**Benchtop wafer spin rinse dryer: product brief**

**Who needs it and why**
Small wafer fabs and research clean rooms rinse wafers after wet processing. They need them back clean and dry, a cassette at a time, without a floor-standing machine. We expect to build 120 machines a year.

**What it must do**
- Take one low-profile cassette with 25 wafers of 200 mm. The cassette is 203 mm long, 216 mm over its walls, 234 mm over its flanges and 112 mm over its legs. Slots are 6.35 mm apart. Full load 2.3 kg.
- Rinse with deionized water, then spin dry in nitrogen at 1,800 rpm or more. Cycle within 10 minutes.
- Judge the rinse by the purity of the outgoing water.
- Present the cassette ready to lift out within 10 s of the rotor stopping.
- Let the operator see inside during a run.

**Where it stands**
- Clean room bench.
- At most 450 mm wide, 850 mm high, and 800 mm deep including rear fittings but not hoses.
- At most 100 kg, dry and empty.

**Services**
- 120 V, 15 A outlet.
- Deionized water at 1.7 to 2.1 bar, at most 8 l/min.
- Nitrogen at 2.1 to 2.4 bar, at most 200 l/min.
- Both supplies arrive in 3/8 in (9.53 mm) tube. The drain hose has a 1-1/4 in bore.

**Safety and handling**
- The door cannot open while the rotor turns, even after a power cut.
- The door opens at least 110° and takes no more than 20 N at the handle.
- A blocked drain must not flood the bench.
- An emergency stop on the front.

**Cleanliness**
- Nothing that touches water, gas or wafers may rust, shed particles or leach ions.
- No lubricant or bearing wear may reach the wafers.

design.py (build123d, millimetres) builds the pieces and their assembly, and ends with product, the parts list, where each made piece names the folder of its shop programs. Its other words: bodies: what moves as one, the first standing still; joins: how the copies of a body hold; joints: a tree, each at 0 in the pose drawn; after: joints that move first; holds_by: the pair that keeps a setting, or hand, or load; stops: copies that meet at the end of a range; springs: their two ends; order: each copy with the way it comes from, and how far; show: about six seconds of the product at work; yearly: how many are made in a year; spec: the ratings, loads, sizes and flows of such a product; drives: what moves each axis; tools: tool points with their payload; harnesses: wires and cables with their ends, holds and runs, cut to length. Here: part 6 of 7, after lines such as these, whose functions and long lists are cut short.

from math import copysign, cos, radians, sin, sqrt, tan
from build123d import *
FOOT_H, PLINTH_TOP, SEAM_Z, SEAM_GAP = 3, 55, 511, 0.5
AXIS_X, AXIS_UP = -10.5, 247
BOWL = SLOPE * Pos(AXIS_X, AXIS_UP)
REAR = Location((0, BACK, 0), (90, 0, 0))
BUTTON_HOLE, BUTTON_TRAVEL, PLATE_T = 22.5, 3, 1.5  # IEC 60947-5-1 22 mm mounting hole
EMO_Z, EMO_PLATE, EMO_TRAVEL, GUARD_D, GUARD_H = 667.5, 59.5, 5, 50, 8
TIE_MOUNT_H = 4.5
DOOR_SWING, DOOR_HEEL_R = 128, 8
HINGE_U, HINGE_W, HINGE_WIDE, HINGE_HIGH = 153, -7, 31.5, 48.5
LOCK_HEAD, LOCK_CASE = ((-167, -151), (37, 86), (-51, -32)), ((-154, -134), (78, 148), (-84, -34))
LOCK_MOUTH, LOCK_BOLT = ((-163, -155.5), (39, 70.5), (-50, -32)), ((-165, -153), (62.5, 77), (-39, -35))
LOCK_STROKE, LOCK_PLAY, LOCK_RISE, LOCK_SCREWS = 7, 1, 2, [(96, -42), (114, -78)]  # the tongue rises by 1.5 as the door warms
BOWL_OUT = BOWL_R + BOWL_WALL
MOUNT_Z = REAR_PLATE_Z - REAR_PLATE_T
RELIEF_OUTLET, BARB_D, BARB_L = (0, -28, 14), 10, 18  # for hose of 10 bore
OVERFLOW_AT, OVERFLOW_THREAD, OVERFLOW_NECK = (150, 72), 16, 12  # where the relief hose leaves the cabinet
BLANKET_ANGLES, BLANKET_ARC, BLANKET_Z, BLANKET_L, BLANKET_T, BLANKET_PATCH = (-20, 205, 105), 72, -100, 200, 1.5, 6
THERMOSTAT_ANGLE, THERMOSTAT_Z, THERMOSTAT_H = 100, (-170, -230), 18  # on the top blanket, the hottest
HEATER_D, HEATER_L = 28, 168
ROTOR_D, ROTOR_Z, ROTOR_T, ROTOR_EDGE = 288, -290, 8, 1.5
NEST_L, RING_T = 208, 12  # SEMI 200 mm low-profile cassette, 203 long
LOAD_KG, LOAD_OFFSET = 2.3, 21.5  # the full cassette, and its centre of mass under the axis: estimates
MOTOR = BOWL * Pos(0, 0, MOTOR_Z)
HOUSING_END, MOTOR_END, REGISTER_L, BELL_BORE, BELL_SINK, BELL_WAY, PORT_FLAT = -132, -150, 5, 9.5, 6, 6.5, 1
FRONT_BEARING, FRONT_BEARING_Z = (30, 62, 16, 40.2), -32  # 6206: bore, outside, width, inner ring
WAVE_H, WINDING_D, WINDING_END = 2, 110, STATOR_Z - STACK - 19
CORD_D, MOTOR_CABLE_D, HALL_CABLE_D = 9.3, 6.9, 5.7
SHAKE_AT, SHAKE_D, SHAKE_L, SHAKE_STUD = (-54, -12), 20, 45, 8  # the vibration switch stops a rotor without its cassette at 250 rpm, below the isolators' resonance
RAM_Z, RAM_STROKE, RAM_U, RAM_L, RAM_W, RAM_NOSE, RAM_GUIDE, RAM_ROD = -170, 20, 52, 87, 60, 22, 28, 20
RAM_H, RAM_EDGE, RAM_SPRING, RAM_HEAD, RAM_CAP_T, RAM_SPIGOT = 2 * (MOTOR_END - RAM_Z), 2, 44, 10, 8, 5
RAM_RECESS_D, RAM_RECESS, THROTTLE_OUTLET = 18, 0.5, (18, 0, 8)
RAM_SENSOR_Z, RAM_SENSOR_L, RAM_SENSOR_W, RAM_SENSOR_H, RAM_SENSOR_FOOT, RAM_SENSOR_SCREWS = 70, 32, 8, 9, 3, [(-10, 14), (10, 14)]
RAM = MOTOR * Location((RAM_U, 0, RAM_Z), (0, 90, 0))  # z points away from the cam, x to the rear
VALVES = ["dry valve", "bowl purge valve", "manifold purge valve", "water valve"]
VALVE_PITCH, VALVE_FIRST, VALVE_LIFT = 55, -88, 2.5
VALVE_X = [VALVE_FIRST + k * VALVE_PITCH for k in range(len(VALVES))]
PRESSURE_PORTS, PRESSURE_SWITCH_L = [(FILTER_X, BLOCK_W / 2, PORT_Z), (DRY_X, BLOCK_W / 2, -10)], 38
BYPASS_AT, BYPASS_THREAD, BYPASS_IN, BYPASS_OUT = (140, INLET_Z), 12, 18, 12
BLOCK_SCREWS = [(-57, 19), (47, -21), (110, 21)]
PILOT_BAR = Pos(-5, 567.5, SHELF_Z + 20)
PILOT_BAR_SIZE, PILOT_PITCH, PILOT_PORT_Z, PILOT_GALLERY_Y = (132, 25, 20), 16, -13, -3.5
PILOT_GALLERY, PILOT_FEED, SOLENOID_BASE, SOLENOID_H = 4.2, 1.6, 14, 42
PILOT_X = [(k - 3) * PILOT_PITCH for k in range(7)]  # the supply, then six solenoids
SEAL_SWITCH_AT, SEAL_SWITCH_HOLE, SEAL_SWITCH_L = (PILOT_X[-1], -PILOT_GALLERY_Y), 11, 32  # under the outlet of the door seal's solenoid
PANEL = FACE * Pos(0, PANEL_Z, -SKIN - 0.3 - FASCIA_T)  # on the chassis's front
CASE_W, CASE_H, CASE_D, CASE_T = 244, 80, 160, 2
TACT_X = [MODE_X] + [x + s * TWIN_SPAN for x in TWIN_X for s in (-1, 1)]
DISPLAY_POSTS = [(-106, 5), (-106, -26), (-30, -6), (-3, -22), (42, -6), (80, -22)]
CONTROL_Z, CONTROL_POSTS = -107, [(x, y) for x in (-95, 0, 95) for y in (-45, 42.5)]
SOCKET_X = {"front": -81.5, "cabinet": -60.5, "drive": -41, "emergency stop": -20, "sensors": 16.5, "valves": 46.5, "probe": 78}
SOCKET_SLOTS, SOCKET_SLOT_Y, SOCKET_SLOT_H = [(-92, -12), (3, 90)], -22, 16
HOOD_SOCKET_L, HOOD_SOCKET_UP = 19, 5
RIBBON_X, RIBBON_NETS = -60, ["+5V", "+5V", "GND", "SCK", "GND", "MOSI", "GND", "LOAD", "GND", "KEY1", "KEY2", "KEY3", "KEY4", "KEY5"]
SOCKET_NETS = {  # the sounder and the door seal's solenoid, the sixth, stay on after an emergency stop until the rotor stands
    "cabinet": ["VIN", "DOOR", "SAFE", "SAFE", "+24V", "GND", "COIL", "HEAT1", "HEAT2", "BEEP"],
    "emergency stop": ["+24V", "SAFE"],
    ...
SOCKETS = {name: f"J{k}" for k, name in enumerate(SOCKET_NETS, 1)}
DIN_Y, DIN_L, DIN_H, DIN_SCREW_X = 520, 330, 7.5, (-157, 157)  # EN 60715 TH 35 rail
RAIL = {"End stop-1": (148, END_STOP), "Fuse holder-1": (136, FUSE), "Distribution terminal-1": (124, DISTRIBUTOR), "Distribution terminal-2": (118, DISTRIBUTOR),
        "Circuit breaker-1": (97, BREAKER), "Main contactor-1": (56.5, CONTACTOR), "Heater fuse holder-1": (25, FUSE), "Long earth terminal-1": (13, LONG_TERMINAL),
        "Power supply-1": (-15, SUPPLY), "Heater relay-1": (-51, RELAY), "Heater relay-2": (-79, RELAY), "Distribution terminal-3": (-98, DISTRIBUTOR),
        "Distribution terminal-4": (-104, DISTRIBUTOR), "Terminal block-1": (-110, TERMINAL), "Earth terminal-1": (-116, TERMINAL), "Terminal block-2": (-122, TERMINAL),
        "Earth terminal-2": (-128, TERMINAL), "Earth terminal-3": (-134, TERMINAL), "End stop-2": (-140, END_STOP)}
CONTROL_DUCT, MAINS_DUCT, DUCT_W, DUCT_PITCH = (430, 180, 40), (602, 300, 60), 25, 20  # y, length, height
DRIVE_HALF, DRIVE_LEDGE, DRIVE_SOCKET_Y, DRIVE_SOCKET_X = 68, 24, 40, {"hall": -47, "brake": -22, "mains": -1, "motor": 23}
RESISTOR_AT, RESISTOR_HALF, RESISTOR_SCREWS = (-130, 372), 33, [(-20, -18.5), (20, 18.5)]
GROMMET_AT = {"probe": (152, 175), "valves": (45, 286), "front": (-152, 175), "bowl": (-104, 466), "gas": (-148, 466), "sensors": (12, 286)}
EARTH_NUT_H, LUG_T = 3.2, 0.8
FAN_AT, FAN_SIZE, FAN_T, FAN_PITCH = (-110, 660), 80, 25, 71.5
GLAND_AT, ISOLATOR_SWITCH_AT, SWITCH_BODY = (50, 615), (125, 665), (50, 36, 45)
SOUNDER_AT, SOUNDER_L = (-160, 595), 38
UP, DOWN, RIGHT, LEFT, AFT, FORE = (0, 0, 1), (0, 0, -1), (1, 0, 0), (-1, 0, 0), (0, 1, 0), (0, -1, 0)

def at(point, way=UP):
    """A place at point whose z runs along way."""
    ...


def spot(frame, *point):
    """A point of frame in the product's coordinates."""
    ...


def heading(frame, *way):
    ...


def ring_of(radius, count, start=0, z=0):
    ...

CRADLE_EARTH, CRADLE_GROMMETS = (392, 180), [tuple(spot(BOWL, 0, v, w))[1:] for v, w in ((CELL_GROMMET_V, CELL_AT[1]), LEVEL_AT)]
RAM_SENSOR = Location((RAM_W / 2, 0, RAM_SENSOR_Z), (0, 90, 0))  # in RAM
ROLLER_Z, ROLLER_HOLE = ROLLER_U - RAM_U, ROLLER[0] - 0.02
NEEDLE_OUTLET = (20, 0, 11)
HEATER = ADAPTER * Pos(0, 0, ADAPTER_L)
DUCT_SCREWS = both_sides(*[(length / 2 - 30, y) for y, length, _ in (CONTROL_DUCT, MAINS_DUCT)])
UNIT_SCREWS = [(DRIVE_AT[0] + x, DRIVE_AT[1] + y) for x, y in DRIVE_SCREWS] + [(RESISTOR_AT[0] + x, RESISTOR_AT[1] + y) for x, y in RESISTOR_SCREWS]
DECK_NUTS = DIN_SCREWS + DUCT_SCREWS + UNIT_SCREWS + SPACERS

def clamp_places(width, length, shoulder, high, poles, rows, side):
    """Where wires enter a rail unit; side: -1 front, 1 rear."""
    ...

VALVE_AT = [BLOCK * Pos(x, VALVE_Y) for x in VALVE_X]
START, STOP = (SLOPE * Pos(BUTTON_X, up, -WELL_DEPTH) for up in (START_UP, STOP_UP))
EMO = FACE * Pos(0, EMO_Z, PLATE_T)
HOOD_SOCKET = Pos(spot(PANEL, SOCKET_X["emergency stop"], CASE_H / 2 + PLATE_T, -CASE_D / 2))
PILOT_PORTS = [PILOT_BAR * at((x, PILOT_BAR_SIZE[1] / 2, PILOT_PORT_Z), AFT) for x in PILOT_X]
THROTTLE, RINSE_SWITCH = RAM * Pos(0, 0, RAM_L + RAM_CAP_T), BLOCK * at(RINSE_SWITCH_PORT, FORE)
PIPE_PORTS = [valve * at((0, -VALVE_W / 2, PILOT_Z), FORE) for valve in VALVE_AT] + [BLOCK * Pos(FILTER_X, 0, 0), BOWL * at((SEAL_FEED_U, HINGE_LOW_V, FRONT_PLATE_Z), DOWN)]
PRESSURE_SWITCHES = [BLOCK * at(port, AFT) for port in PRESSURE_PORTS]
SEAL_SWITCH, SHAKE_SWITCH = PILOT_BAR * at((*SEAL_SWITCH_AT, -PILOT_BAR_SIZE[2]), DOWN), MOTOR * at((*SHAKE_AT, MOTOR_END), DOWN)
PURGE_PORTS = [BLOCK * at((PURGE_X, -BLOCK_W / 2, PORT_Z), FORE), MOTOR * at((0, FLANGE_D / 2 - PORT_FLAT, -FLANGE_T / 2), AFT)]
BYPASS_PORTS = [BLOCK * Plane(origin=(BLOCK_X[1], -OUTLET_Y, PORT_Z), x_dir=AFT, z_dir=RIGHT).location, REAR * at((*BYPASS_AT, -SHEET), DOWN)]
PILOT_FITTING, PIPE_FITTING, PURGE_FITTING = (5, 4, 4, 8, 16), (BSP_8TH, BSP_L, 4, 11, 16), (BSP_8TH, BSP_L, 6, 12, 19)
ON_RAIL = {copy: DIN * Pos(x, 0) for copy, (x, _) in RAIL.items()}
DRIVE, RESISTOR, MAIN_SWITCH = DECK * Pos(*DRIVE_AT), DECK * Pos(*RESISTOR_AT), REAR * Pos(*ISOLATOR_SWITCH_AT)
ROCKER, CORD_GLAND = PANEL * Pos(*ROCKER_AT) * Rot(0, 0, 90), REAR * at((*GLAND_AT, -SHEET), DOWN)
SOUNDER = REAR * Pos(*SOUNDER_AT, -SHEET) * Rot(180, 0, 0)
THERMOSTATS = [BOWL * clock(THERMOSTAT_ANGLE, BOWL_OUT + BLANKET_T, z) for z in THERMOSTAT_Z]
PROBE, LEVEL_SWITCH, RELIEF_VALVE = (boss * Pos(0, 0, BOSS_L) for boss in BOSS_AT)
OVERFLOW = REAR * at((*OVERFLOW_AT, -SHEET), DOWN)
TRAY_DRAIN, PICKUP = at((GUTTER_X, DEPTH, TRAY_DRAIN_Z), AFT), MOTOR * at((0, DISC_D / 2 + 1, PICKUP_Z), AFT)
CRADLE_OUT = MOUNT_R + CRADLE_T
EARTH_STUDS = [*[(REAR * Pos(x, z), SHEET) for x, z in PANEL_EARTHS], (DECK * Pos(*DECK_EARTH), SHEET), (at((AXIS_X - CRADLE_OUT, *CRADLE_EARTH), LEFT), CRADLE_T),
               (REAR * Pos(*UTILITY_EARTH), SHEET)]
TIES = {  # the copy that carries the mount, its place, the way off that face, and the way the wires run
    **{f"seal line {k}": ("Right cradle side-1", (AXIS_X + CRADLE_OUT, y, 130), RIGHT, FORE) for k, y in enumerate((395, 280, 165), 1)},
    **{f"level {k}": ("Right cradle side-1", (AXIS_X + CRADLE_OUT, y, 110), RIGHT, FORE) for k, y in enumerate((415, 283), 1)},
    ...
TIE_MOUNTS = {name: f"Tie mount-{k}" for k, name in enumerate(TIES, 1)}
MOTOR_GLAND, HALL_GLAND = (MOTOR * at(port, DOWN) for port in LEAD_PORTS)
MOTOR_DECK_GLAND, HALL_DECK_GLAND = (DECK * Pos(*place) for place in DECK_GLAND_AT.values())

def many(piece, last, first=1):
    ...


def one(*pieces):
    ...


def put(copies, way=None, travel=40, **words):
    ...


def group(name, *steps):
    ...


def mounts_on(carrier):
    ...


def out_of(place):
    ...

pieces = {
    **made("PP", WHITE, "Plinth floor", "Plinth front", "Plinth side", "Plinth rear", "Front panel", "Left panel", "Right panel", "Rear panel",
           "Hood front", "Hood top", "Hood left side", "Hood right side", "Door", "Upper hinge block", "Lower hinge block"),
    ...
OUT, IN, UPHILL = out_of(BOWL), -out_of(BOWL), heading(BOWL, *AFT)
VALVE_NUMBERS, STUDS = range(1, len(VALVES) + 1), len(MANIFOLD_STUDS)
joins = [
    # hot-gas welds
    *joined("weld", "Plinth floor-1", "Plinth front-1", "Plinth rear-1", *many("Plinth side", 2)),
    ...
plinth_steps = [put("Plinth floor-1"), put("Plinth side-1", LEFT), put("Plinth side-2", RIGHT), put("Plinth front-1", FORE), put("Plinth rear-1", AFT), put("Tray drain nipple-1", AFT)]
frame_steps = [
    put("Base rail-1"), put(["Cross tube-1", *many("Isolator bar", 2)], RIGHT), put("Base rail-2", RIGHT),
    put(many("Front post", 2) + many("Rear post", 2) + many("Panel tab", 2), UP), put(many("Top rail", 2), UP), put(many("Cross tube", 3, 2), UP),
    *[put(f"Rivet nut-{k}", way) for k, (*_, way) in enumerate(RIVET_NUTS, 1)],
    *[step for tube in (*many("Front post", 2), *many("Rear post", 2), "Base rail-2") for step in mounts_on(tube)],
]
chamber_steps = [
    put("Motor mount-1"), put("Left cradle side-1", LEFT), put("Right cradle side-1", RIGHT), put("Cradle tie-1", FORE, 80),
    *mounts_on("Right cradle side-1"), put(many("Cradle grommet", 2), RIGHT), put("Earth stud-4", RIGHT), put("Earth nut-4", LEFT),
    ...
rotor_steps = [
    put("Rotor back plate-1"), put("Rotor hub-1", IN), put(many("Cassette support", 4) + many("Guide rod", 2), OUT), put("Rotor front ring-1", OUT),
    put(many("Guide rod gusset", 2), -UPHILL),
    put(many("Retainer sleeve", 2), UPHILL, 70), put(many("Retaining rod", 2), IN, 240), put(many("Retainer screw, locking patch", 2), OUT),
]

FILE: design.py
door_steps = [
    put("Door-1"), put("Gas way plug-1", RIGHT),
    group("window", put("Window-1"), group("seal", put("Seal core-1"), put("Door seal-1", OUT)), put("@seal", OUT), put("Seal port O-ring-1", OUT)),
    put("@window", IN), put(many("Window washer", 6), OUT), put(many("Window screw", 6), OUT),
    group("handle", put("Handle-1"), put("Handle lip-1", RIGHT)), put("@handle", OUT, 70), put(many("Handle screw, locking patch", 2), LEFT),
    group("upper hinge", put("Upper hinge block-1"), put(many("Hinge sleeve", 2), OUT), put("Hinge pin-1", -UPHILL)), put("@upper hinge", UPHILL, 80),
    group("lower hinge", put("Lower hinge block-1"), group("lower pin", put("Hollow hinge pin-1"), put("Hinge pin O-ring-2", -UPHILL)), put("@lower pin", UPHILL),
          put("Thrust washer-1", UPHILL), put("Hinge pin O-ring-1", UPHILL), put("Pilot pipe fitting-6", IN), put(many("Hinge sleeve", 4, 3), OUT)),
    put("@lower hinge", -UPHILL, 80),
]

valve_steps = [
    put("Valve block-1"), put(["Purge check valve-1", "Tube fitting-2", "Pilot pipe fitting-5"], UP), put(many("Valve port O-ring", 8), UP),
    *[put([f"Valve body-{k}", f"Valve diaphragm-{k}"], UP) for k in VALVE_NUMBERS], put(many("Valve screw", 16), UP, 60),
    put("Gallery plug-1", LEFT), put(["Gallery plug-2", "Bypass needle valve-1"], RIGHT), put("Tube fitting-1", AFT),
    put(["Tube fitting-3", "Purge fitting-1", "Water pressure switch-1", *many("Pilot pipe fitting", 4)], FORE), put(one("Pressure switch", "Heater pressure switch"), AFT),
    group("shelf", put("Valve shelf-1"), *mounts_on("Valve shelf-1")), put("@shelf", DOWN, 160),
    put(many("Valve block screw", len(BLOCK_SCREWS)), DOWN), put("Gas filter-1", DOWN), put("Tube fitting-4", DOWN),
    group("pilots", put("Pilot manifold-1"), put("Pilot gallery plug-1", RIGHT), put(many("Pilot fitting", 7), AFT), put(many("Solenoid valve", 6), UP),
          put(many("Solenoid screw", 12), UP, 60)), put("@pilots", AFT, 60), put(many("Pilot manifold screw", 2), DOWN), put("Seal pressure switch-1", DOWN),
]

controller_steps = [
    put("Controller chassis-1"), put(many("Display standoff", len(DISPLAY_POSTS)), FORE), put(many("Control standoff", len(CONTROL_POSTS)), DOWN),
    put(many("Cover nut", 2), RIGHT, 15), put(many("Cover nut", 4, 3), LEFT, 15),
    put("Fascia-1", FORE), put(one("Display lens", "Power rocker"), FORE), put(["Mode key-1", *many("Twin key", 2)], FORE),
    group("display", put("Display board-1"), put(many("Key switch", len(TACT_X)), FORE)), put("@display", path=[[0, 30, 0], [0, 0, 90]]),
    put(many("Display board screw", len(DISPLAY_POSTS)), path=[[0, 20, 0], [0, 0, 80]]),
    put("Control board-1", UP, 90), put(many("Control board screw", len(CONTROL_POSTS)), UP, 90), *mounts_on("Controller chassis-1"),
]

hood_steps = [
    put("Hood top-1"), put(one("Hood left side", "Hood right side"), DOWN), put("Hood front-1", FORE),
    group("emergency stop", put("Emergency plate-1"), put("Guard ring-1", FORE), put(one("Emergency stop body", "Emergency stop button"), FORE, 70),
          put("Button ring nut-3", AFT, 60)), put("@emergency stop", FORE, 70), put(many("Emergency plate screw", 2), FORE),
    put(one("Name plate", "Status plate", "Legend plate"), FORE), put(many("Legend screw", 2), FORE),
]

order = [
    *plinth_steps,
    group("frame", *frame_steps), put("@frame", UP, 60), put(many("Foot", 4), DOWN), put(many("Isolator", 4), UP, 500),
    group("chamber", *chamber_steps), put("@chamber", path=[[0, 0, 25], [12, 0, 0], [0, -750, 0]]), put(many("Isolator nut", 4), UP, 25),
    put("Positioner throttle-1", RIGHT, 80), put("Relief valve-1", path=[list(UPHILL * 10), [0, 30, 0], [0, 0, 80]]),
    group("rotor", *rotor_steps), put("@rotor", OUT, 340), put("Rotor bolt O-ring-1", OUT, 320), put("Rotor bolt, locking patch-1", OUT, 340),
    group("door", *door_steps), put("@door", OUT, 80, aside={"Door lock bolt-1": list(UPHILL * LOCK_STROKE)}), put(many("Hinge screw, locking patch", 4), OUT, 60),
    group("valves", *valve_steps), put("@valves", UP, 170), put(many("Shelf shim", 4), UP), put(many("Shelf screw", 2), RIGHT), put(many("Shelf screw", 4, 3), LEFT),
    group("utilities", put("Utility plate-1"), put([*many("Bulkhead union", 2), "Bypass fitting-1", "Overflow fitting-1", "Earth stud-5"], AFT),
          put([*many("Bulkhead nut", 2), "Bypass nut-1", "Overflow nut-1", "Earth nut-5"], FORE)),
    put("@utilities", AFT, 90), put(many("Utility plate screw", 4), AFT, 60),
    put(one("Water inlet tube", "Nitrogen inlet tube", "Rinse tube", "Drying gas tube"), in_place="threaded"),  # formed first, and sprung into their fittings
    group("deck", put("Deck-1"), put(many("Deck nut", len(DECK_NUTS)), DOWN), put(many("Hood nut", 2), RIGHT), put(many("Hood nut", 5, 4), LEFT),
          put("Earth stud-3", DOWN), put("Earth nut-3", UP), put("Earth lock nut-3", UP),
          put(["Motor gland-2", "Hall cable gland-2"], UP), put(["Gland nut-2", "Small gland nut-1"], DOWN),
          put(many("Deck grommet", len(GROMMET_AT)) + many("Controller spacer", 4), UP), *mounts_on("Deck-1")),
    put("@deck", UP), put(many("Deck screw", 4), UP),
    group("switchgear", put("DIN rail-1"), *[put(copy, LEFT, DIN_L) for copy in RAIL]), put("@switchgear", UP), put(many("Rail screw", 2), UP, 120),
    put(one("Control duct", "Mains duct", "Motor drive", "Brake resistor"), UP, 120), put(many("Duct screw", len(DUCT_SCREWS)), UP, 120),
    put(many("Deck unit lock washer", len(UNIT_SCREWS)), UP, 120), put(many("Deck unit screw", len(UNIT_SCREWS)), UP, 120),
    group("controller", *controller_steps), put("@controller", UP, 120), put(many("Controller screw", 4), UP, 120),
    put("Controller cover-1", UP, 120), put(many("Cover screw", 2), LEFT), put(many("Cover screw", 4, 3), RIGHT), *mounts_on("Controller cover-1"),
    put("Hood socket-1", UP, 15),
    group("power panel", put("Power panel-1"), put("Hood nut-3", RIGHT), put("Hood nut-6", LEFT), put(one("Fan", "Main switch"), FORE), put(many("Fan screw", 4), AFT),
          put(many("Fan nut", 4), FORE), put([*one("Main switch handle", "Cord gland", "Sounder"), *many("Earth stud", 2)], AFT, 60),
          put(["Gland nut-1", "Button ring nut-4", *many("Earth nut", 2)], FORE, 60), *mounts_on("Power panel-1")),
    put("@power panel", AFT, 100), put(many("Power panel screw", 2), AFT, 60),
    put(many("Earth lock nut", 2), FORE, 20), put("Earth lock nut-4", LEFT), put("Earth lock nut-5", FORE, 20),
    put(one("Control duct cover", "Mains duct cover"), UP, 15),
    put("Left panel-1", LEFT), put(many("Side panel screw", 4), LEFT), put("Right panel-1", RIGHT), put(many("Side panel screw", 8, 5), RIGHT),
    group("front", put("Front panel-1"), put(many("Panel sleeve", 2), OUT), put("Button plate-1", IN), put(many("Button plate screw", 2), IN),
          put(one("Start button body", "Start button cap"), OUT, 70), put(one("Stop button body", "Stop button cap"), OUT, 70), put(many("Button ring nut", 2), IN, 60)),
    put("@front", OUT, 100), put(many("Front panel screw", 2), OUT), put(many("Screw cap", 2), OUT),
    group("hood", *hood_steps), put("@hood", path=[[0, -60, 0], [0, 0, 250]]), put(many("Hood screw", 3), LEFT), put(many("Hood screw", 6, 4), RIGHT),
    put("Rear panel-1", AFT, 60), put(many("Rear panel screw", 4), AFT, 60),
]


# ================================================================ hoses and wires
STAND_OUT = {"ferrule": 5, "spade": 12, "ring": 11, "pluggable": 10, "Micro-Fit": 8}  # from an end's place to where its free length starts
FRONT, BEHIND = -1, 1


def end(copy, by, place, out, **words):
    return {"on": copy, "by": by, "at": Vector(place), "out": Vector(out), **words}


def tip(copy, by, place, z, **words):
    """An end on a unit's axis."""
    return end(copy, by, spot(place, 0, 0, z), copysign(1, z) * out_of(place), row=heading(place, *RIGHT), **words)


def clamps(copy, side, *poles):
    """Clamps of a rail unit, counted from the left and from the top."""
    places = clamp_places(*RAIL[copy][1], side)
    pins = {str(pole): spot(ON_RAIL[copy], *places[pole - 1]) for pole in poles or range(1, len(places) + 1)}
    return end(copy, "ferrule", sum(pins.values(), Vector()) / len(pins), (0, side, 0), pins=pins)


def lug(k, out):
    place = EARTH_STUDS[k - 1][0]
    return end(f"Earth stud-{k}", "ring M4", spot(place, 0, 0, EARTH_NUT_H), out, row=out_of(place))


def socket(name):
    return {"board": "Control board-1", "ref": SOCKETS[name], "out": AFT if name in SOCKET_X else UP}


def drive_socket(name, pins, pitch=5.08, **words):
    return end("Motor drive-1", f"pluggable {pitch} {pins}", spot(DRIVE, DRIVE_SOCKET_X[name], DRIVE_SOCKET_Y, DRIVE_LEDGE), UP, row=RIGHT, **words)


def breakout(place, along):
    return {"at": Vector(place), "along": Vector(along)}


def through(grommet):
    return (*GROMMET_AT[grommet], SEAM_Z)


def leaving(station):
    """Where a run's free length starts, and its way there."""
    if "board" in station:
        x = next(x for name, x in SOCKET_X.items() if SOCKETS[name] == station["ref"])
        return spot(PANEL, x, SOCKET_SLOT_Y - 3, 3 - CASE_D - STAND_OUT["Micro-Fit"]), Vector(AFT)
    way = Vector(station.get("out") or station["along"])
    return station["at"] + way * STAND_OUT.get(station.get("by", "hold").split()[0], 0), way


def free_length(first, way, last):
    """Of a fair curve from one station through the points of way to the next."""
    (start, start_way), (finish, finish_way) = leaving(first), leaving(last)
    points = [start, *map(Vector, way), finish]
    if "out" not in first:
        start_way *= copysign(1, start_way.dot(points[1] - start))
    if "out" not in last:
        finish_way *= copysign(1, finish_way.dot(points[-2] - finish))
    return round(Edge.make_spline(points, [start_way, -finish_way]).length * 1.005, 0)


def harness(name, after, ends, runs, holds=None, across=4, **words):
    """Each run: a station, the points that it is led through, the next station, and so on. A number gives a length with slack. across: the bundle at its ties."""
    holds, laid = dict(holds or {}), []
    for run in runs:
        via, more = (run["via"], run) if isinstance(run, dict) else (run, {})
        stations = [k for k, item in enumerate(via) if isinstance(item, str)]
        for tie in (via[k] for k in stations if via[k] in TIES):
            _, point, way, along = TIES[tie]
            size = across[tie] if isinstance(across, dict) else across
            holds[tie] = {"tie": TIE_MOUNTS[tie], **breakout(Vector(point) + Vector(way) * (TIE_MOUNT_H + size / 2 + 0.2), along)}
        for a, b in zip(stations, stations[1:]):
            way = via[a + 1:b]
            if not way or not isinstance(way[0], (int, float)):
                way = [free_length((ends | holds)[via[a]], way, (ends | holds)[via[b]]), *way]
            laid.append({**more, "via": [via[a], *way, via[b]]})
    return {"name": name, "after": after, "ends": ends, "holds": holds, "runs": laid, **words}


def ducted(copy, duct, stations):
    """The breakouts and runs that lead from each station through the nearest slot, and along the duct."""
    y, length, high = duct
    z, slots = SEAM_Z + 0.6 * high, range(DUCT_PITCH - length // 2, length // 2, DUCT_PITCH)
    entry = {name: min(slots, key=lambda x: abs(x - place.X)) for name, place in stations.items()}
    branches = sorted(entry.values())[1:-1]
    holds = {f"slot {x}": breakout((x, y, z), RIGHT) for x in branches}
    runs = [{"via": list(holds), "in": copy, "dressed": True}]
    for name, x in entry.items():
        branch = min(max(x, branches[0]), branches[-1])
        runs.append([name, (x, y + copysign(DUCT_W / 2, stations[name].Y - y), z), f"slot {branch}"])
    return holds, runs


def pair(name, first, second, to, colours, amps, size="AWG22"):
    """Two wires from pins of a socket on the control board to both pins of an end."""
    return [[SOCKET_NETS[name][pin - 1], f"board.{pin}", f"{to}.{k}", f"{size} {colour}", amps] for k, (pin, colour) in enumerate(zip((first, second), colours.split()), 1)]


def pilot(k):
    return tip(f"Pilot fitting-{k}", "fitting", PILOT_PORTS[k - 1], PILOT_FITTING[-1])


def pipe_port(k):
    return tip(f"Pilot pipe fitting-{k}", "fitting", PIPE_PORTS[k - 1], PIPE_FITTING[-1])


def hose(name, kind, d, start, finish, *way):
    return harness(name, "Drying gas tube-1", {"a": start, "b": finish}, [["a", *way, "b"]], across=d, cables=[{"kind": kind, "d": d, "from": "a", "to": "b"}])


def cable(kind, d, start, finish, cores):
    """Each core: net, pin at the start, colour, amps. At the finish they are counted from 1."""
    return {"kind": kind, "d": d, "from": start, "to": finish, "cores": [[net, str(pin), str(k), colour, amps] for k, (net, pin, colour, amps) in enumerate(cores, 1)]}


PILOT_HOSE, WIRED = ("PU hose 4x2.5", 4), "Power panel screw-1"
hoses = [
    hose("Pilot supply", *PILOT_HOSE, pipe_port(5), pilot(1), 230, (-105, 530, 455), (-70, 610, 420)),
    *[hose(f"Pilot of the {name}", *PILOT_HOSE, pilot(2 + k), pipe_port(1 + k), 355, spot(PILOT_PORTS[1 + k], 0, 0, 45) + (0, 0, 50), (x * 0.7, 560, 472), (x, 470, 480), (x, 436, 458))
      for k, (name, x) in enumerate(zip(VALVES, VALVE_X))],
    hose("Positioner line", *PILOT_HOSE, pilot(6), tip("Positioner throttle-1", "fitting", THROTTLE * at(THROTTLE_OUTLET, RIGHT), 0), (35, 624, 340), (110, 626, 262), (142, 604, 208)),
    hose("Door seal line", *PILOT_HOSE, pilot(7), pipe_port(6), (70, 625, 362), (135, 580, 320), (162, 505, 215), (150, 462, 145), "seal line 1", "seal line 2", "seal line 3"),
    hose("Labyrinth purge line", "PFA hose 6x4", 6, *(tip(f"Purge fitting-{k}", "fitting", place, PURGE_FITTING[-1]) for k, place in enumerate(PURGE_PORTS, 1)), 74),
    hose("Water bypass line", "PFA hose 4x2.5", 4, tip("Bypass needle valve-1", "fitting", BYPASS_PORTS[0] * at(NEEDLE_OUTLET, RIGHT), 0),
         tip("Bypass fitting-1", "fitting", BYPASS_PORTS[1], -BYPASS_IN), (165, 595, 360), "bypass 1", "bypass 2", (170, 606, 140), (148, 596, 106)),
    hose("Relief hose", "PU hose 13x10", 13, tip("Relief valve-1", "fitting", RELIEF_VALVE * at(RELIEF_OUTLET, FORE), 0), tip("Overflow fitting-1", "fitting", OVERFLOW, -OVERFLOW_NECK - BARB_L),
         (110, 126, 450), "relief 1", "relief 2", "relief 3", (163, 148, 58), "relief 4", "relief 5", "relief 6"),
]

# ---------------------------------------------------------------- mains
LIVE, NEUTRAL, EARTH = (f"AWG14 {colour} 600 V" for colour in ("black", "white", "green-yellow"))
FUSED_LIVE, FUSED_NEUTRAL, FUSED_EARTH = (f"AWG16 {colour} 600 V" for colour in ("black", "white", "green-yellow"))
HOT_LIVE, HOT_NEUTRAL, HOT_EARTH, BRAKE_WIRE = (f"AWG18 {colour} silicone" for colour in ("black", "white", "green-yellow", "red"))


def switch_side(side):
    return end("Main switch-1", "ferrule", spot(MAIN_SWITCH, side * SWITCH_BODY[0] / 2, 0, 28), (side, 0, 0), row=UP, pitch=12)


cord = harness(
    "Mains cord", WIRED,
    {"supply": {"by": "open", "at": spot(CORD_GLAND, 0, 0, 70), "out": FORE}, "cores": {"by": "strip", **breakout(spot(CORD_GLAND, 0, 0, -16), FORE)},
     "switch": switch_side(-1), "earth": lug(1, UP)},
    [["supply", "gland", "cores"], ["cores", (54, 612, 635), (70, 620, 662), "switch"], ["cores", (36, 608, 620), (12, 632, 618), "earth"]],
    {"gland": {"by": "Cord gland-1", **breakout(spot(CORD_GLAND, 0, 0, 12), FORE)}},
    cables=[cable("3x2.5 mains cord", CORD_D, "supply", "cores", [("L", 1, "black", 11.7), ("N", 2, "white", 11.7), ("PE", 3, "green-yellow", 0)])],
    wires=[["L", "cores.1", "switch.1", LIVE, 11.7], ["N", "cores.2", "switch.2", NEUTRAL, 11.7], ["PE", "cores.3", "earth.1", EARTH]])

mains_feed = harness(
    "Mains feed", WIRED, {"switch": switch_side(1), "breaker": clamps("Circuit breaker-1", FRONT)},
    [["switch", (176, 624, 648), "mains panel", (178, 622, 535), "mains 1", "mains 2", (170, 465, 540), (140, 458, 582), (104, 455, 570), "breaker"]], across=6.5,
    wires=[["L1", "switch.1", "breaker.1", LIVE, 11.7], ["N1", "switch.2", "breaker.2", NEUTRAL, 11.7]])

fuse_feed = harness(
    "Control fuse feed", WIRED,
    {"live": clamps("Distribution terminal-1", FRONT, 3), "neutral": clamps("Distribution terminal-2", FRONT, 3), "fuse": clamps("Fuse holder-1", FRONT)},
    [["live", (130, 467, 544.5), "fuse"], ["neutral", (126, 455, 542), "fuse"]],
    wires=[["L2", "live.3", "fuse.1", LIVE, 0.8], ["N2", "neutral.3", "fuse.2", NEUTRAL, 0.8]])

mains_ends = {
    "fuse": clamps("Fuse holder-1", BEHIND), "breaker": clamps("Circuit breaker-1", BEHIND), "contactor": clamps("Main contactor-1", BEHIND, 3, 5),
    "live": clamps("Distribution terminal-1", BEHIND, 1, 2), "neutral": clamps("Distribution terminal-2", BEHIND, 1, 2),
    "heater fuse": clamps("Heater fuse holder-1", BEHIND), "supply": clamps("Power supply-1", BEHIND, 1, 2, 3),
    "heater live": clamps("Distribution terminal-3", BEHIND), "heater neutral": clamps("Distribution terminal-4", BEHIND, 2),
    **{f"relay {k}": clamps(f"Heater relay-{k}", BEHIND) for k in (1, 2)}, **{f"terminal {k}": clamps(f"Terminal block-{k}", BEHIND) for k in (1, 2)},
    "earth 1": clamps("Long earth terminal-1", BEHIND), "earth 2": clamps("Earth terminal-1", BEHIND), "panel": lug(2, DOWN),
}
mains_slots, mains_runs = ducted("Mains duct-1", MAINS_DUCT, {name: station["at"] for name, station in mains_ends.items()})
mains_wiring = harness("Mains wiring", WIRED, mains_ends, mains_runs, mains_slots, wires=[
    ["L2", "breaker.1", "live.1", LIVE, 11.7], ["N2", "breaker.2", "neutral.1", NEUTRAL, 11.7],
    ["L2", "live.2", "contactor.3", LIVE, 10.9], ["N2", "neutral.2", "contactor.5", NEUTRAL, 10.9],
    ["L4", "fuse.1", "supply.1", FUSED_LIVE, 0.8], ["N4", "fuse.2", "supply.2", FUSED_NEUTRAL, 0.8], ["PE", "earth 1.1", "supply.3", FUSED_EARTH],
    ["L5", "heater fuse.1", "heater live.1", FUSED_LIVE, 6.7], ["L5", "heater live.2", "relay 1.2", FUSED_LIVE, 4.2], ["L5", "heater live.3", "relay 2.2", FUSED_LIVE, 2.5],
    ["N5", "heater fuse.2", "heater neutral.2", FUSED_NEUTRAL, 6.7],
    ["GAS HEAT", "relay 1.1", "terminal 2.1", FUSED_LIVE, 4.2], ["BOWL HEAT", "relay 2.1", "terminal 1.1", FUSED_LIVE, 2.5], ["PE", "earth 2.1", "panel.1", EARTH]])

deck_earth = harness("Deck earth", "Earth nut-3", {"terminal": clamps("Earth terminal-2", BEHIND) | {"after": WIRED}, "deck": lug(3, RIGHT)}, [["terminal", "deck"]],
                     wires=[["PE", "terminal.1", "deck.1", EARTH]])

drive_feed = harness(
    "Drive feed", WIRED,
    {"contactor": clamps("Main contactor-1", FRONT, 3, 4, 5, 6), "brake pole": clamps("Main contactor-1", FRONT, 1, 2), "heater fuse": clamps("Heater fuse holder-1", FRONT),
     "earth": clamps("Long earth terminal-1", FRONT), "drive": drive_socket("mains", 3), "brake": drive_socket("brake", 4),
     "resistor": end("Brake resistor-1", "lead", spot(RESISTOR, RESISTOR_HALF, 0, 18), RIGHT)},
    [["contactor", (40, 456, 545), "heater fuse"], ["contactor", "over the duct"], ["brake pole", "over the duct"], ["earth", (14, 455, 548), (30, 448, 576), "over the duct"],
     ["over the duct", (66, 403, 572), "drive"], ["over the duct", (50, 403, 572), "brake"],
     {"via": ["resistor", (-50, 385, 548), (0, 412, 568), (36, 408, 572), "brake"], "cover": "twisted"}],
    {"over the duct": breakout((54, 430, 582), FORE)},
    wires=[["L3", "contactor.4", "drive.1", LIVE, 4.2], ["N3", "contactor.6", "drive.2", NEUTRAL, 4.2], ["PE", "earth.1", "drive.3", EARTH],
           ["L3", "contactor.3", "heater fuse.1", LIVE, 6.7], ["N3", "contactor.5", "heater fuse.2", NEUTRAL, 6.7],
           ["DC+", "resistor.1", "brake.1", BRAKE_WIRE, 3], ["BRAKE", "resistor.2", "brake.2", BRAKE_WIRE, 3],
           ["BRAKE", "brake pole.1", "brake.3", BRAKE_WIRE, 3], ["DC-", "brake pole.2", "brake.4", BRAKE_WIRE, 3]])


def motor_lead(name, gland, places, plug, behind, below, above, kind, d, cores):
    """From the stator through a gland in the rear bell, a tie under the positioner and a gland in the deck to the drive; the bend above the tie lets the chamber sway."""
    holds = {f"gland {k}": {"by": f"{gland}-{k}", **breakout(spot(place, 0, 0, 12), out_of(place))} for k, place in enumerate(places, 1)}
    inside = WINDING_END - MOTOR_END
    return harness(name, "Motor drive-1", {"motor": end("Motor stator-1", "lead", spot(places[0], 0, 0, -inside), IN), "drive": plug},
                   [["motor", inside + 12, "gland 1", *behind, name, *below, "gland 2", *above, "drive"]], holds, across=d,
                   cables=[cable(kind, d, "motor", "drive", [(net, k, colour, amps) for k, (net, colour, amps) in enumerate(cores, 1)])])


motor_cable = motor_lead(
    "Motor cable", "Motor gland", (MOTOR_GLAND, MOTOR_DECK_GLAND), drive_socket("motor", 5, fitted_in_place=True),
    [(-3, 592, 154), (47, 614, 154), (97, 592, 162)], [(126, 470, 205), (152, 438, 330)], [(160, 437, 590), (124, 416, 640), (88, 395, 595)],
    "4x0.75 screened motor cable 600 V", MOTOR_CABLE_D,
    [("U", "black", 3.5), ("V", "brown", 3.5), ("W", "grey", 3.5), ("PE", "green-yellow", 0), ("PE", "screen", 0)])

hall_cable = motor_lead(
    "Hall sensor cable", "Hall cable gland", (HALL_GLAND, HALL_DECK_GLAND), drive_socket("hall", 6, 3.81, fitted_in_place=True),
    [(16, 571, 157), (47, 584, 159), (78, 571, 165)], [(95, 472, 205), (104, 436, 330)], [(102, 433, 590), (64, 416, 628), (25, 399, 590)],
    "5x0.25 screened cable", HALL_CABLE_D,
    [("HALL+", "red", 0.03), ("HALL-", "blue", 0.03), ("HALL A", "white", 0.01), ("HALL B", "yellow", 0.01), ("HALL C", "violet", 0.01), ("SCREEN", "screen", 0)])

gas_heater_wiring = harness(
    "Gas heater wiring", WIRED,
    {"live": clamps("Terminal block-2", FRONT), "neutral": clamps("Distribution terminal-4", FRONT, 1), "earth": clamps("Earth terminal-2", FRONT),
     "frame earth": clamps("Earth terminal-3", FRONT), "utility plate": lug(5, UP), "pressure": tip("Heater pressure switch-1", "lead", PRESSURE_SWITCHES[1], PRESSURE_SWITCH_L),
     "heater": end("Nitrogen heater-1", "lead", spot(HEATER, 0, 0, 50) + UPHILL * HEATER_D / 2, UPHILL)},
    [*[[name, "deck"] for name in ("live", "neutral", "earth", "frame earth")], ["deck", "gas 1", "heater"], ["gas 1", "gas 2", (-135, 590, 412), (-95, 602, 400), "pressure"],
     ["gas 2", "earth high", "earth low", "utility plate"]],
    {"deck": breakout(through("gas"), DOWN)}, across={"gas 1": 6, "gas 2": 5.5, "earth high": 3, "earth low": 3},
    wires=[["GAS HEAT", "live.1", "pressure.1", HOT_LIVE, 4.2], ["GAS FLOWS", "pressure.2", "heater.1", HOT_LIVE, 4.2], ["N5", "neutral.1", "heater.2", HOT_NEUTRAL, 4.2],
           ["PE", "earth.1", "heater.3", HOT_EARTH], ["PE", "frame earth.1", "utility plate.1", EARTH]])


def behind_bowl(angle, radius=150):
    return spot(BOWL, *ring_of(radius, 1, angle, MOUNT_Z - 16)[0])


SPLICES = {"live splice": (-64, 386, 462), "neutral splice": (-56, 394, 438)}  # crimped, and sealed in lined shrink sleeve
bowl_wiring = harness(
    "Bowl heater wiring", WIRED,
    {"live": clamps("Terminal block-1", FRONT), "neutral": clamps("Distribution terminal-4", FRONT, 3), "earth": clamps("Earth terminal-1", FRONT), "cradle": lug(4, UP),
     "thermostat": tip("Bowl thermostat-1", "lead", THERMOSTATS[0], THERMOSTAT_H), "cut-out": tip("Bowl thermal cut-out-1", "lead", THERMOSTATS[1], THERMOSTAT_H),
     **{name: {"by": "splice", **breakout(place, (0.3, 0.3, -0.9))} for name, place in SPLICES.items()},
     **{f"blanket {k}": end(f"Blanket heater-{k}", "lead", spot(BOWL, *ring_of(BOWL_OUT + BLANKET_PATCH / 2, 1, angle, BLANKET_Z - BLANKET_L)[0]), IN)
        for k, angle in enumerate(BLANKET_ANGLES, 1)}},
    [*[[name, "deck"] for name in ("live", "neutral", "earth")], ["deck", (-101, 452, 490), "bowl deck", "fork", "thermostats", (-44, 262, 474), "thermostat"], ["thermostats", "cut-out"],
     ["fork", (-73, 380, 486), *SPLICES, "bowl top", "bowl 65", "bowl 10", behind_bowl(-12), "blanket 1"],
     ["bowl top", "bowl 130", "bowl 170", behind_bowl(195), "blanket 2"], ["bowl 170", "cradle"], ["bowl top", "blanket 3"]],
    {"deck": breakout(through("bowl"), DOWN), "fork": breakout((-83, 398, 499), FORE), "thermostats": breakout((-48, 330, 475), FORE),
     "bowl top": breakout((-50, 402, 415), DOWN)}, across=5.5,
    wires=[["BOWL HEAT", "live.1", "thermostat.1", HOT_LIVE, 2.5], ["BOWL COLD", "thermostat.2", "cut-out.1", HOT_LIVE, 2.5], ["PE", "earth.1", "cradle.1", EARTH],
           ["BLANKETS", "cut-out.2", "live splice.1", HOT_LIVE, 2.5], ["N5", "neutral.3", "neutral splice.1", HOT_NEUTRAL, 2.5],
           *[wire for k in (1, 2, 3) for wire in (["BLANKETS", "live splice.1", f"blanket {k}.1", HOT_LIVE, 0.8], ["N5", "neutral splice.1", f"blanket {k}.2", HOT_NEUTRAL, 0.8])]])

# ---------------------------------------------------------------- 24 V and signals
control_ends = {"supply": clamps("Power supply-1", FRONT), "coil": clamps("Main contactor-1", FRONT, 7, 8), **{f"relay {k}": clamps(f"Heater relay-{k}", FRONT) for k in (1, 2)}}
control_slots, control_runs = ducted("Control duct-1", CONTROL_DUCT,
                                     {"control deck": Vector(TIES["control deck"][1]), **{name: station["at"] for name, station in control_ends.items()}})
control_wiring = harness(
    "Control wiring", WIRED,
    {"board": socket("cabinet"), "sounder": tip("Sounder-1", "spade 4.8", SOUNDER, -SOUNDER_L, pitch=10), **control_ends,
     "fan": end("Fan-1", "lead", spot(REAR, FAN_AT[0] - FAN_SIZE / 2, FAN_AT[1] - 25, FAN_T / 2), LEFT)},
    [["board", "control deck"], *control_runs, [next(iter(control_slots)), "sounder 1", (-168, 440, 518), "sounder 2", (-172, 535, 545), (-163, 570, 592), "sounder"],
     ["sounder 2", "fan deck", (-180, 624, 545), (-180, 630, 615), "fan"]],
    control_slots, across={"control deck": 6.2, "sounder 1": 4, "sounder 2": 4, "fan deck": 3.2},
    wires=[*pair("cabinet", 1, 6, "supply", "red black", 1.5, "AWG20"), ["DOOR", "board.2", "coil.7", "AWG22 yellow", 0.2], ["COIL", "board.7", "coil.8", "AWG22 blue", 0.2],
           ["VIN", "supply.3", "fan.1", "AWG22 red", 0.1], ["GND", "supply.4", "fan.2", "AWG22 black", 0.1],
           *pair("cabinet", 3, 8, "relay 1", "orange violet", 0.02), *pair("cabinet", 4, 9, "relay 2", "orange grey", 0.02), *pair("cabinet", 5, 10, "sounder", "red yellow", 0.02)])

drive_signals = harness(
    "Drive signals", WIRED, {"board": socket("drive"), "drive": end("Motor drive-1", "pluggable 3.81 6", spot(DRIVE, -DRIVE_HALF, -5, 30), LEFT, row=AFT)},
    [["board", (-46, 320, 540), "drive"]],
    cables=[cable("6x0.14 screened cable", 5, "board", "drive",
                  zip(SOCKET_NETS["drive"], range(1, 7), ("brown", "red", "white", "yellow", "violet", "blue"), (0.01, 0.33, 0.01, 0.01, 0.13, 0.2)))])

SOLENOIDS = range(1, 7)
valve_wiring = harness(
    "Valve wiring", WIRED,
    {"board": socket("valves") | {"fitted_in_place": True}, "pressure": tip("Pressure switch-1", "spade 6.3", PRESSURE_SWITCHES[0], PRESSURE_SWITCH_L, pitch=10),
     "seal": tip("Seal pressure switch-1", "lead", SEAL_SWITCH, SEAL_SWITCH_L), "sensor": tip("Speed sensor-1", "lead", PICKUP, 35),
     "vibration": tip("Vibration switch-1", "lead", SHAKE_SWITCH, SHAKE_L),
     **{f"solenoid {k}": tip(f"Solenoid valve-{k}", "lead", PILOT_BAR * Pos(PILOT_X[k], 0), SOLENOID_H) for k in SOLENOIDS}},
    [["board", through("valves"), (47, 308, 490), "valves 1", "valves 2", "valves 3", "shelf", *[f"over {k}" for k in reversed(SOLENOIDS)], (-95, 574, 418), (-116, 593, 393), "pressure"],
     *[[f"over {k}", f"solenoid {k}"] for k in SOLENOIDS], ["shelf", (94, 556, 385), "under shelf", "pickup", (-12, 566, 325), "sensor"],
     ["under shelf", (50, 553, 322), (44, 562, 306), "seal"], ["pickup", (-40, 570, 320), (-62, 612, 240), (-64, 604, 194), "vibration"]],
    {"shelf": breakout((98, 556, 468), DOWN), "under shelf": breakout((68, 553, 348), LEFT),
     **{f"over {k}": breakout(spot(PILOT_BAR, PILOT_X[k] + PILOT_PITCH, 0, SOLENOID_H + 18), LEFT) for k in SOLENOIDS}},
    across={**{f"valves {k}": 10.2 for k in (1, 2, 3)}, "pickup": 7.5},
    wires=[*[wire for k, colour in zip(SOLENOIDS, ("brown", "yellow", "violet", "blue", "grey", "white")) for wire in pair("valves", k, 10 + k, f"solenoid {k}", f"red {colour}", 0.1)],
           ["+24V", "board.7", "pressure.1", "AWG22 red", 0.01], ["SUPPLY", "pressure.2", "seal.1", "AWG22 pink", 0.01], ["GAS", "seal.2", "board.17", "AWG22 pink", 0.01]],
    cables=[cable("3x0.25 cable", 4.3, "board", "sensor", [("+24V", 8, "brown", 0.02), ("GND", 10, "blue", 0.02), ("TACHO", 18, "black", 0.01)]),
            cable("3x0.25 cable", 4.3, "board", "vibration", [("+24V", 9, "brown", 0.03), ("GND", 20, "blue", 0.03), ("STEADY", 19, "black", 0.01)])])

sensor_wiring = harness(
    "Sensor wiring", WIRED,
    {"board": socket("sensors") | {"fitted_in_place": True}, "water": tip("Water pressure switch-1", "lead", RINSE_SWITCH, PRESSURE_SWITCH_L),
     "ram": end("Positioner sensor-1", "lead", spot(RAM * RAM_SENSOR, 0, RAM_SENSOR_W / 2, RAM_SENSOR_H - 3), UPHILL), "level": tip("Level switch-1", "lead", LEVEL_SWITCH, 24)},
    [["board", through("sensors"), (14, 308, 490), "sensors deck", (28, 392, 478), "fork", (56, 425, 356), "sensors shelf", (90, 555, 325), "ram"], ["fork", (55, 414, 380), "water"],
     ["sensors shelf", (86, 522, 325), (128, 505, 240), (142, 485, 160), (132, 458, 116), "level 1", "level 2", (136, 258, 109), (143, 236, 102),
      (AXIS_X + CRADLE_OUT, *CRADLE_GROMMETS[1]), "level"]],
    {"fork": breakout((44, 404, 410), DOWN)}, across={"sensors deck": 7.5, "sensors shelf": 7, "level 1": 4.3, "level 2": 4.3},
    wires=pair("sensors", 1, 9, "water", "red pink", 0.01),
    cables=[cable("4x0.14 cable", 3.9, "board", "ram", [("+24V", 2, "brown", 0.02), ("GND", 11, "blue", 0.02), ("BACK", 7, "black", 0.01), ("UPRIGHT", 8, "white", 0.01)]),
            cable("3x0.25 cable", 4.3, "board", "level", [("SAFE", 3, "brown", 0.12), ("GND", 12, "blue", 0.02), ("DRAINED", 10, "black", 0.1)])])

probe_cable = harness(
    "Probe cable", WIRED, {"board": socket("probe"), "probe": tip("Resistivity probe-1", "lead", PROBE, 34)},
    [["board", (88, 285, 528), "probe plug", (148, 274, 518), "probe deck", (152, 194, 524), through("probe"), *[f"probe {k}" for k in (1, 2, 3, 4)], (163, 168, 77), "probe 5",
      (136, 278, 70), (144, 300, 75), (AXIS_X + CRADLE_OUT, *CRADLE_GROMMETS[0]), "probe"]],
    across=4.4, cables=[cable("4x0.14 screened cable", 4.4, "board", "probe",
                              [(net, k, colour, 0.001) for k, (net, colour) in enumerate(zip(SOCKET_NETS["probe"], ("white", "brown", "yellow", "black", "screen")), 1)])])

front_wiring = harness(
    "Front wiring", WIRED,
    {"board": socket("front"), "lock": end("Door lock-1", "lead", spot(BOWL, sum(LOCK_CASE[0]) / 2, LOCK_CASE[1][1] - 12, LOCK_CASE[2][0]), IN),
     "start": tip("Start button body-1", "spade 4.8", START, -44, pitch=10), "stop": tip("Stop button body-1", "spade 4.8", STOP, -44, pitch=10)},
    [{"via": ["board", (-115, 288, 530), "front deck", (-152, 192, 524), through("front"), "under deck", "post 1", "post 2", "post 3", (-167, 137, 208), "post 4"], "cover": "braid"},
     {"via": ["under deck", (-153, 180, 440), "lock"], "cover": "braid"}, ["post 4", 92, (-150, 122, 138), "stop"], ["post 4", (-162, 124, 125), (-164, 104, 90), "start"]],
    {"under deck": breakout((*GROMMET_AT["front"], 490), DOWN)}, across={"front deck": 6.2, **{f"post {k}": 4.6 for k in (1, 2, 3, 4)}},
    wires=[*pair("front", 1, 5, "start", "red green", 0.01), *pair("front", 2, 6, "stop", "red black", 0.01), *pair("front", 3, 7, "lock", "red violet", 0.13),
           ["SAFE", "board.4", "lock.3", "AWG22 orange", 0.22], ["DOOR", "board.8", "lock.4", "AWG22 yellow", 0.22]])

# The hood's lead lies in a loop on the controller: it follows the hood until that is lifted clear, and one hand then pulls its plug from the fixed socket.
emergency_leads = harness(
    "Emergency stop leads", WIRED,
    {"board": socket("emergency stop"), "socket": end("Hood socket-1", "lead", spot(HOOD_SOCKET, 0, HOOD_SOCKET_L / 2, HOOD_SOCKET_UP), AFT, row=RIGHT, pitch=3)},
    [{"via": ["board", (-20, 274, 555), "controller", (-20, 252, 612), "cover", "socket"], "cover": "twisted"}],
    across=3.2, wires=pair("emergency stop", 1, 2, "socket", "red orange", 0.8))

hood_lead = harness(
    "Hood lead", WIRED,
    {"plug": end("Hood socket-1", "Micro-Fit 2x1", spot(HOOD_SOCKET, 0, -HOOD_SOCKET_L / 2, HOOD_SOCKET_UP), FORE, row=RIGHT),
     "switch": tip("Emergency stop body-1", "spade 4.8", EMO, -44, pitch=10)},
    [{"via": ["plug", (5, 120, 609), (75, 120, 609), (105, 180, 609), (70, 235, 615), (15, 215, 645), "switch"], "cover": "twisted"}],
    wires=[["+24V", "plug.1", "switch.1", "AWG22 red", 0.8], ["SAFE", "plug.2", "switch.2", "AWG22 orange", 0.8]])

rocker_leads = harness(
    "Rocker leads", "Control board screw-1", {"board": socket("rocker"), "switch": tip("Power rocker-1", "spade 4.8", ROCKER, -17.1, pitch=7)},
    [["board", 75, (76, 158, 568), "switch"]], wires=pair("rocker", 1, 2, "switch", "brown red", 1.5))

ribbon = harness(
    "Display ribbon", "Control board screw-1", {"board": socket("display") | {"exit": FORE}, "display": {"board": "Display board-1", "ref": "J1", "exit": UP}},
    [["board", 70, (RIBBON_X, 130, 568), "display"]], cables=[{"kind": "ribbon 14-way", "from": "board", "to": "display", "amps": 0.2}])

# Mains, 120 V 15 A: cord, main switch, earth-leakage breaker, contactor; then the motor drive, and through an 8 A fuse both heater relays.
# A 2 A fuse behind the breaker feeds the power supply, 24 V 2.5 A, which feeds the fan, and the control board behind its own 2 A fuse.
# 24 V passes the power rocker and the emergency stop to the relays and the solenoids, and both contacts of the door lock to the contactor's coil and the drive's run input.
# The door stays locked without power. Its solenoid takes its plus from the drive's standstill relay, which watches the Hall sensors and the motor's voltage
# and runs on 24 V with the contactor open; the board gives the minus only when its own speed sensor is silent too.
# The water valve's solenoid takes its plus from the level switch in the trough, so a blocked drain shuts the water off without the processor.
# Motor, 160 V 3.5 A, and its Hall sensors: motor drive, by two screened cables.
# Brake resistor: the drive's chopper; whenever the contactor drops, its NC pole bridges the chopper, and the motor's own voltage brakes the rotor from 2000 rpm in 45 s.
# Nitrogen heater, 4.2 A: heater relay 1 through its pressure switch. Blankets, 2.5 A: heater relay 2 through thermostat and cut-out.
# The control board never closes both heater relays together, nor either of them while the rotor runs up.
# Start, stop, door lock, the supply's and the seal's pressure switches in series, speed sensor, vibration switch, probe,
# water pressure switch, level switch, standstill relay and both points of the positioner's sensor: inputs of the control board. Sounder: an output.
# Earth: the cord's stud on the power panel; from there by the rail's terminals to deck, supply, drive and motor, cradle and bowl, nitrogen heater,
# and the utility plate on the frame.
product = {
    "name": "Wafer spin rinse dryer",
    "yearly": 120,
    "pieces": pieces,
    "bodies": {
        "cabinet": [],  # with the bowl and motor, which sway on their isolators
        "rotor": [*one("Rotor back plate", "Rotor front ring", "Rotor hub", "Rotor bolt, locking patch", "Rotor bolt O-ring", "Drive shaft", "Motor rotor", "Hub key", "Motor key",
                       "Cam key", "Cam", "Speed disc", "Cam screw, thread lock", "Front bearing inner ring", "Rear bearing inner ring"),
                  *many("Cassette support", 4), *many("Guide rod", 2), *many("Guide rod gusset", 2), *many("Retaining rod", 2), *many("Retainer sleeve", 2),
                  *many("Retainer screw, locking patch", 2)],
        "door": [*one("Door", "Window", "Door seal", "Seal core", "Seal port O-ring", "Gas way plug", "Handle", "Handle lip"), *many("Window screw", 6), *many("Window washer", 6),
                 *many("Handle screw, locking patch", 2)],
        "positioner": one("Positioner piston", "Positioner O-ring", "Positioner magnet", "Roller pin", "Roller inner ring"),
        "roller": one("Roller outer ring"),
        "door lock": one("Door lock bolt"),
        **{name: [f"Valve diaphragm-{k}"] for k, name in enumerate(VALVES, 1)},
        "start button": one("Start button cap"),
        "stop button": one("Stop button cap"),
        "emergency stop": one("Emergency stop button"),
    },
    "joins": joins,
    "joints": [
        {"name": "rotor", "type": "hinge", "on": "cabinet", "moves": "rotor", "at": spot(MOTOR, 0, 0, FRONT_BEARING_Z), "axis": OUT},
        # the tilt lets the door fall shut, and holds it open past 90 degrees
        {"name": "door", "type": "hinge", "on": "cabinet", "moves": "door", "at": spot(BOWL, HINGE_U, 0, HINGE_W), "axis": UPHILL, "range": [0, DOOR_SWING],
         "after": {"door lock": LOCK_STROKE}, "holds_by": one("Door lock bolt", "Handle")},
        {"name": "door lock", "type": "slide", "on": "cabinet", "moves": "door lock", "at": spot(BOWL, *(sum(span) / 2 for span in LOCK_BOLT)), "axis": UPHILL, "range": [0, LOCK_STROKE]},
        {"name": "positioner", "type": "slide", "on": "cabinet", "moves": "positioner", "at": RAM.position, "axis": LEFT, "range": [0, RAM_STROKE]},
        {"name": "roller", "type": "hinge", "on": "positioner", "moves": "roller", "at": spot(RAM, 0, 0, ROLLER_Z), "axis": OUT},
        *[{"name": name, "type": "slide", "on": "cabinet", "moves": name, "at": place.position, "axis": UP, "range": [0, VALVE_LIFT]} for name, place in zip(VALVES, VALVE_AT)],
        {"name": "start button", "type": "slide", "on": "cabinet", "moves": "start button", "at": START.position, "axis": IN, "range": [0, BUTTON_TRAVEL]},
        {"name": "stop button", "type": "slide", "on": "cabinet", "moves": "stop button", "at": STOP.position, "axis": IN, "range": [0, BUTTON_TRAVEL]},
        {"name": "emergency stop", "type": "slide", "on": "cabinet", "moves": "emergency stop", "at": EMO.position, "axis": AFT, "range": [0, EMO_TRAVEL]},
    ],
    "stops": [
        {"joint": "door", "at": 0, "between": one("Door", "Door bumper")},
        {"joint": "door", "at": DOOR_SWING, "between": one("Door", "Front panel")},
        {"joint": "positioner", "at": 0, "between": one("Positioner piston", "Positioner cap")},
        {"joint": "positioner", "at": RAM_STROKE, "between": one("Roller outer ring", "Cam")},
        *[{"joint": "door lock", "at": place, "between": one("Door lock bolt", "Door lock")} for place in (0, LOCK_STROKE)],
        *[{"joint": name, "at": lift, "between": [f"Valve diaphragm-{k}", f"Valve body-{k}"]} for k, name in enumerate(VALVES, 1) for lift in (0, VALVE_LIFT)],
    ],
    "springs": [
        {"copy": "Positioner spring-1", "from": ["cabinet", spot(RAM, 0, 0, RAM_GUIDE)], "to": ["positioner", spot(RAM, 0, 0, RAM_GUIDE + RAM_SPRING)]},
    ],
    # at 2.1 bar, less their springs: the positioner's piston of 50 mm, and the valves' of 25 mm
    "drives": [
        {"joint": "rotor", "by": one("Motor stator", "Motor rotor"), "rated": 2, "peak": 5, "speed": 12000, "brake": False},
        {"joint": "positioner", "by": one("Positioner cap", "Positioner piston"), "rated": 300, "peak": 335, "speed": 4, "brake": False},
        {"joint": "door lock", "by": one("Door lock", "Door lock bolt"), "rated": 3, "peak": 5, "speed": 100, "brake": False},
        *[{"joint": name, "by": [f"Valve body-{k}", f"Valve diaphragm-{k}"], "rated": 28, "peak": 41, "speed": 50, "brake": False} for k, name in enumerate(VALVES, 1)],
    ],
    "tools": [{"on": "Rotor back plate-1", "at": spot(BOWL, 0, -LOAD_OFFSET, ROTOR_Z + NEST_L / 2), "payload_kg": LOAD_KG}],
    "harnesses": [*hoses, cord, mains_feed, fuse_feed, mains_wiring, deck_earth, drive_feed, motor_cable, hall_cable, gas_heater_wiring, bowl_wiring,
                  control_wiring, drive_signals, valve_wiring, sensor_wiring, probe_cable, front_wiring, emergency_leads, hood_lead, rocker_leads, ribbon],
    "order": order,
    "show": [
        {"move": {"positioner": RAM_STROKE, "door lock": LOCK_STROKE}, "seconds": 0.3},
        {"move": {"door": 110}, "seconds": 0.8},
        {"move": {"door": 0}, "seconds": 0.8},
        {"move": {"start button": BUTTON_TRAVEL}, "seconds": 0.2},
        {"move": {"start button": 0, "door lock": 0, "positioner": 0}, "seconds": 0.3},
        {"move": {"water valve": VALVE_LIFT, "bowl purge valve": VALVE_LIFT}, "seconds": 0.1},
        {"move": {"rotor": 360}, "seconds": 1, "steady": True},
        {"move": {"rotor": 540, "water valve": 0, "manifold purge valve": VALVE_LIFT}, "seconds": 0.3, "steady": True},
        {"move": {"rotor": 720, "manifold purge valve": 0, "dry valve": VALVE_LIFT}, "seconds": 0.25, "steady": True},
        {"move": {"rotor": 1800}, "seconds": 1.3, "steady": True},
        {"move": {"positioner": RAM_STROKE, "dry valve": 0, "bowl purge valve": 0}, "seconds": 0.3},
        {"move": {"door lock": LOCK_STROKE}, "seconds": 0.15},
        {"move": {"door": 110}, "seconds": 0.8},
    ],
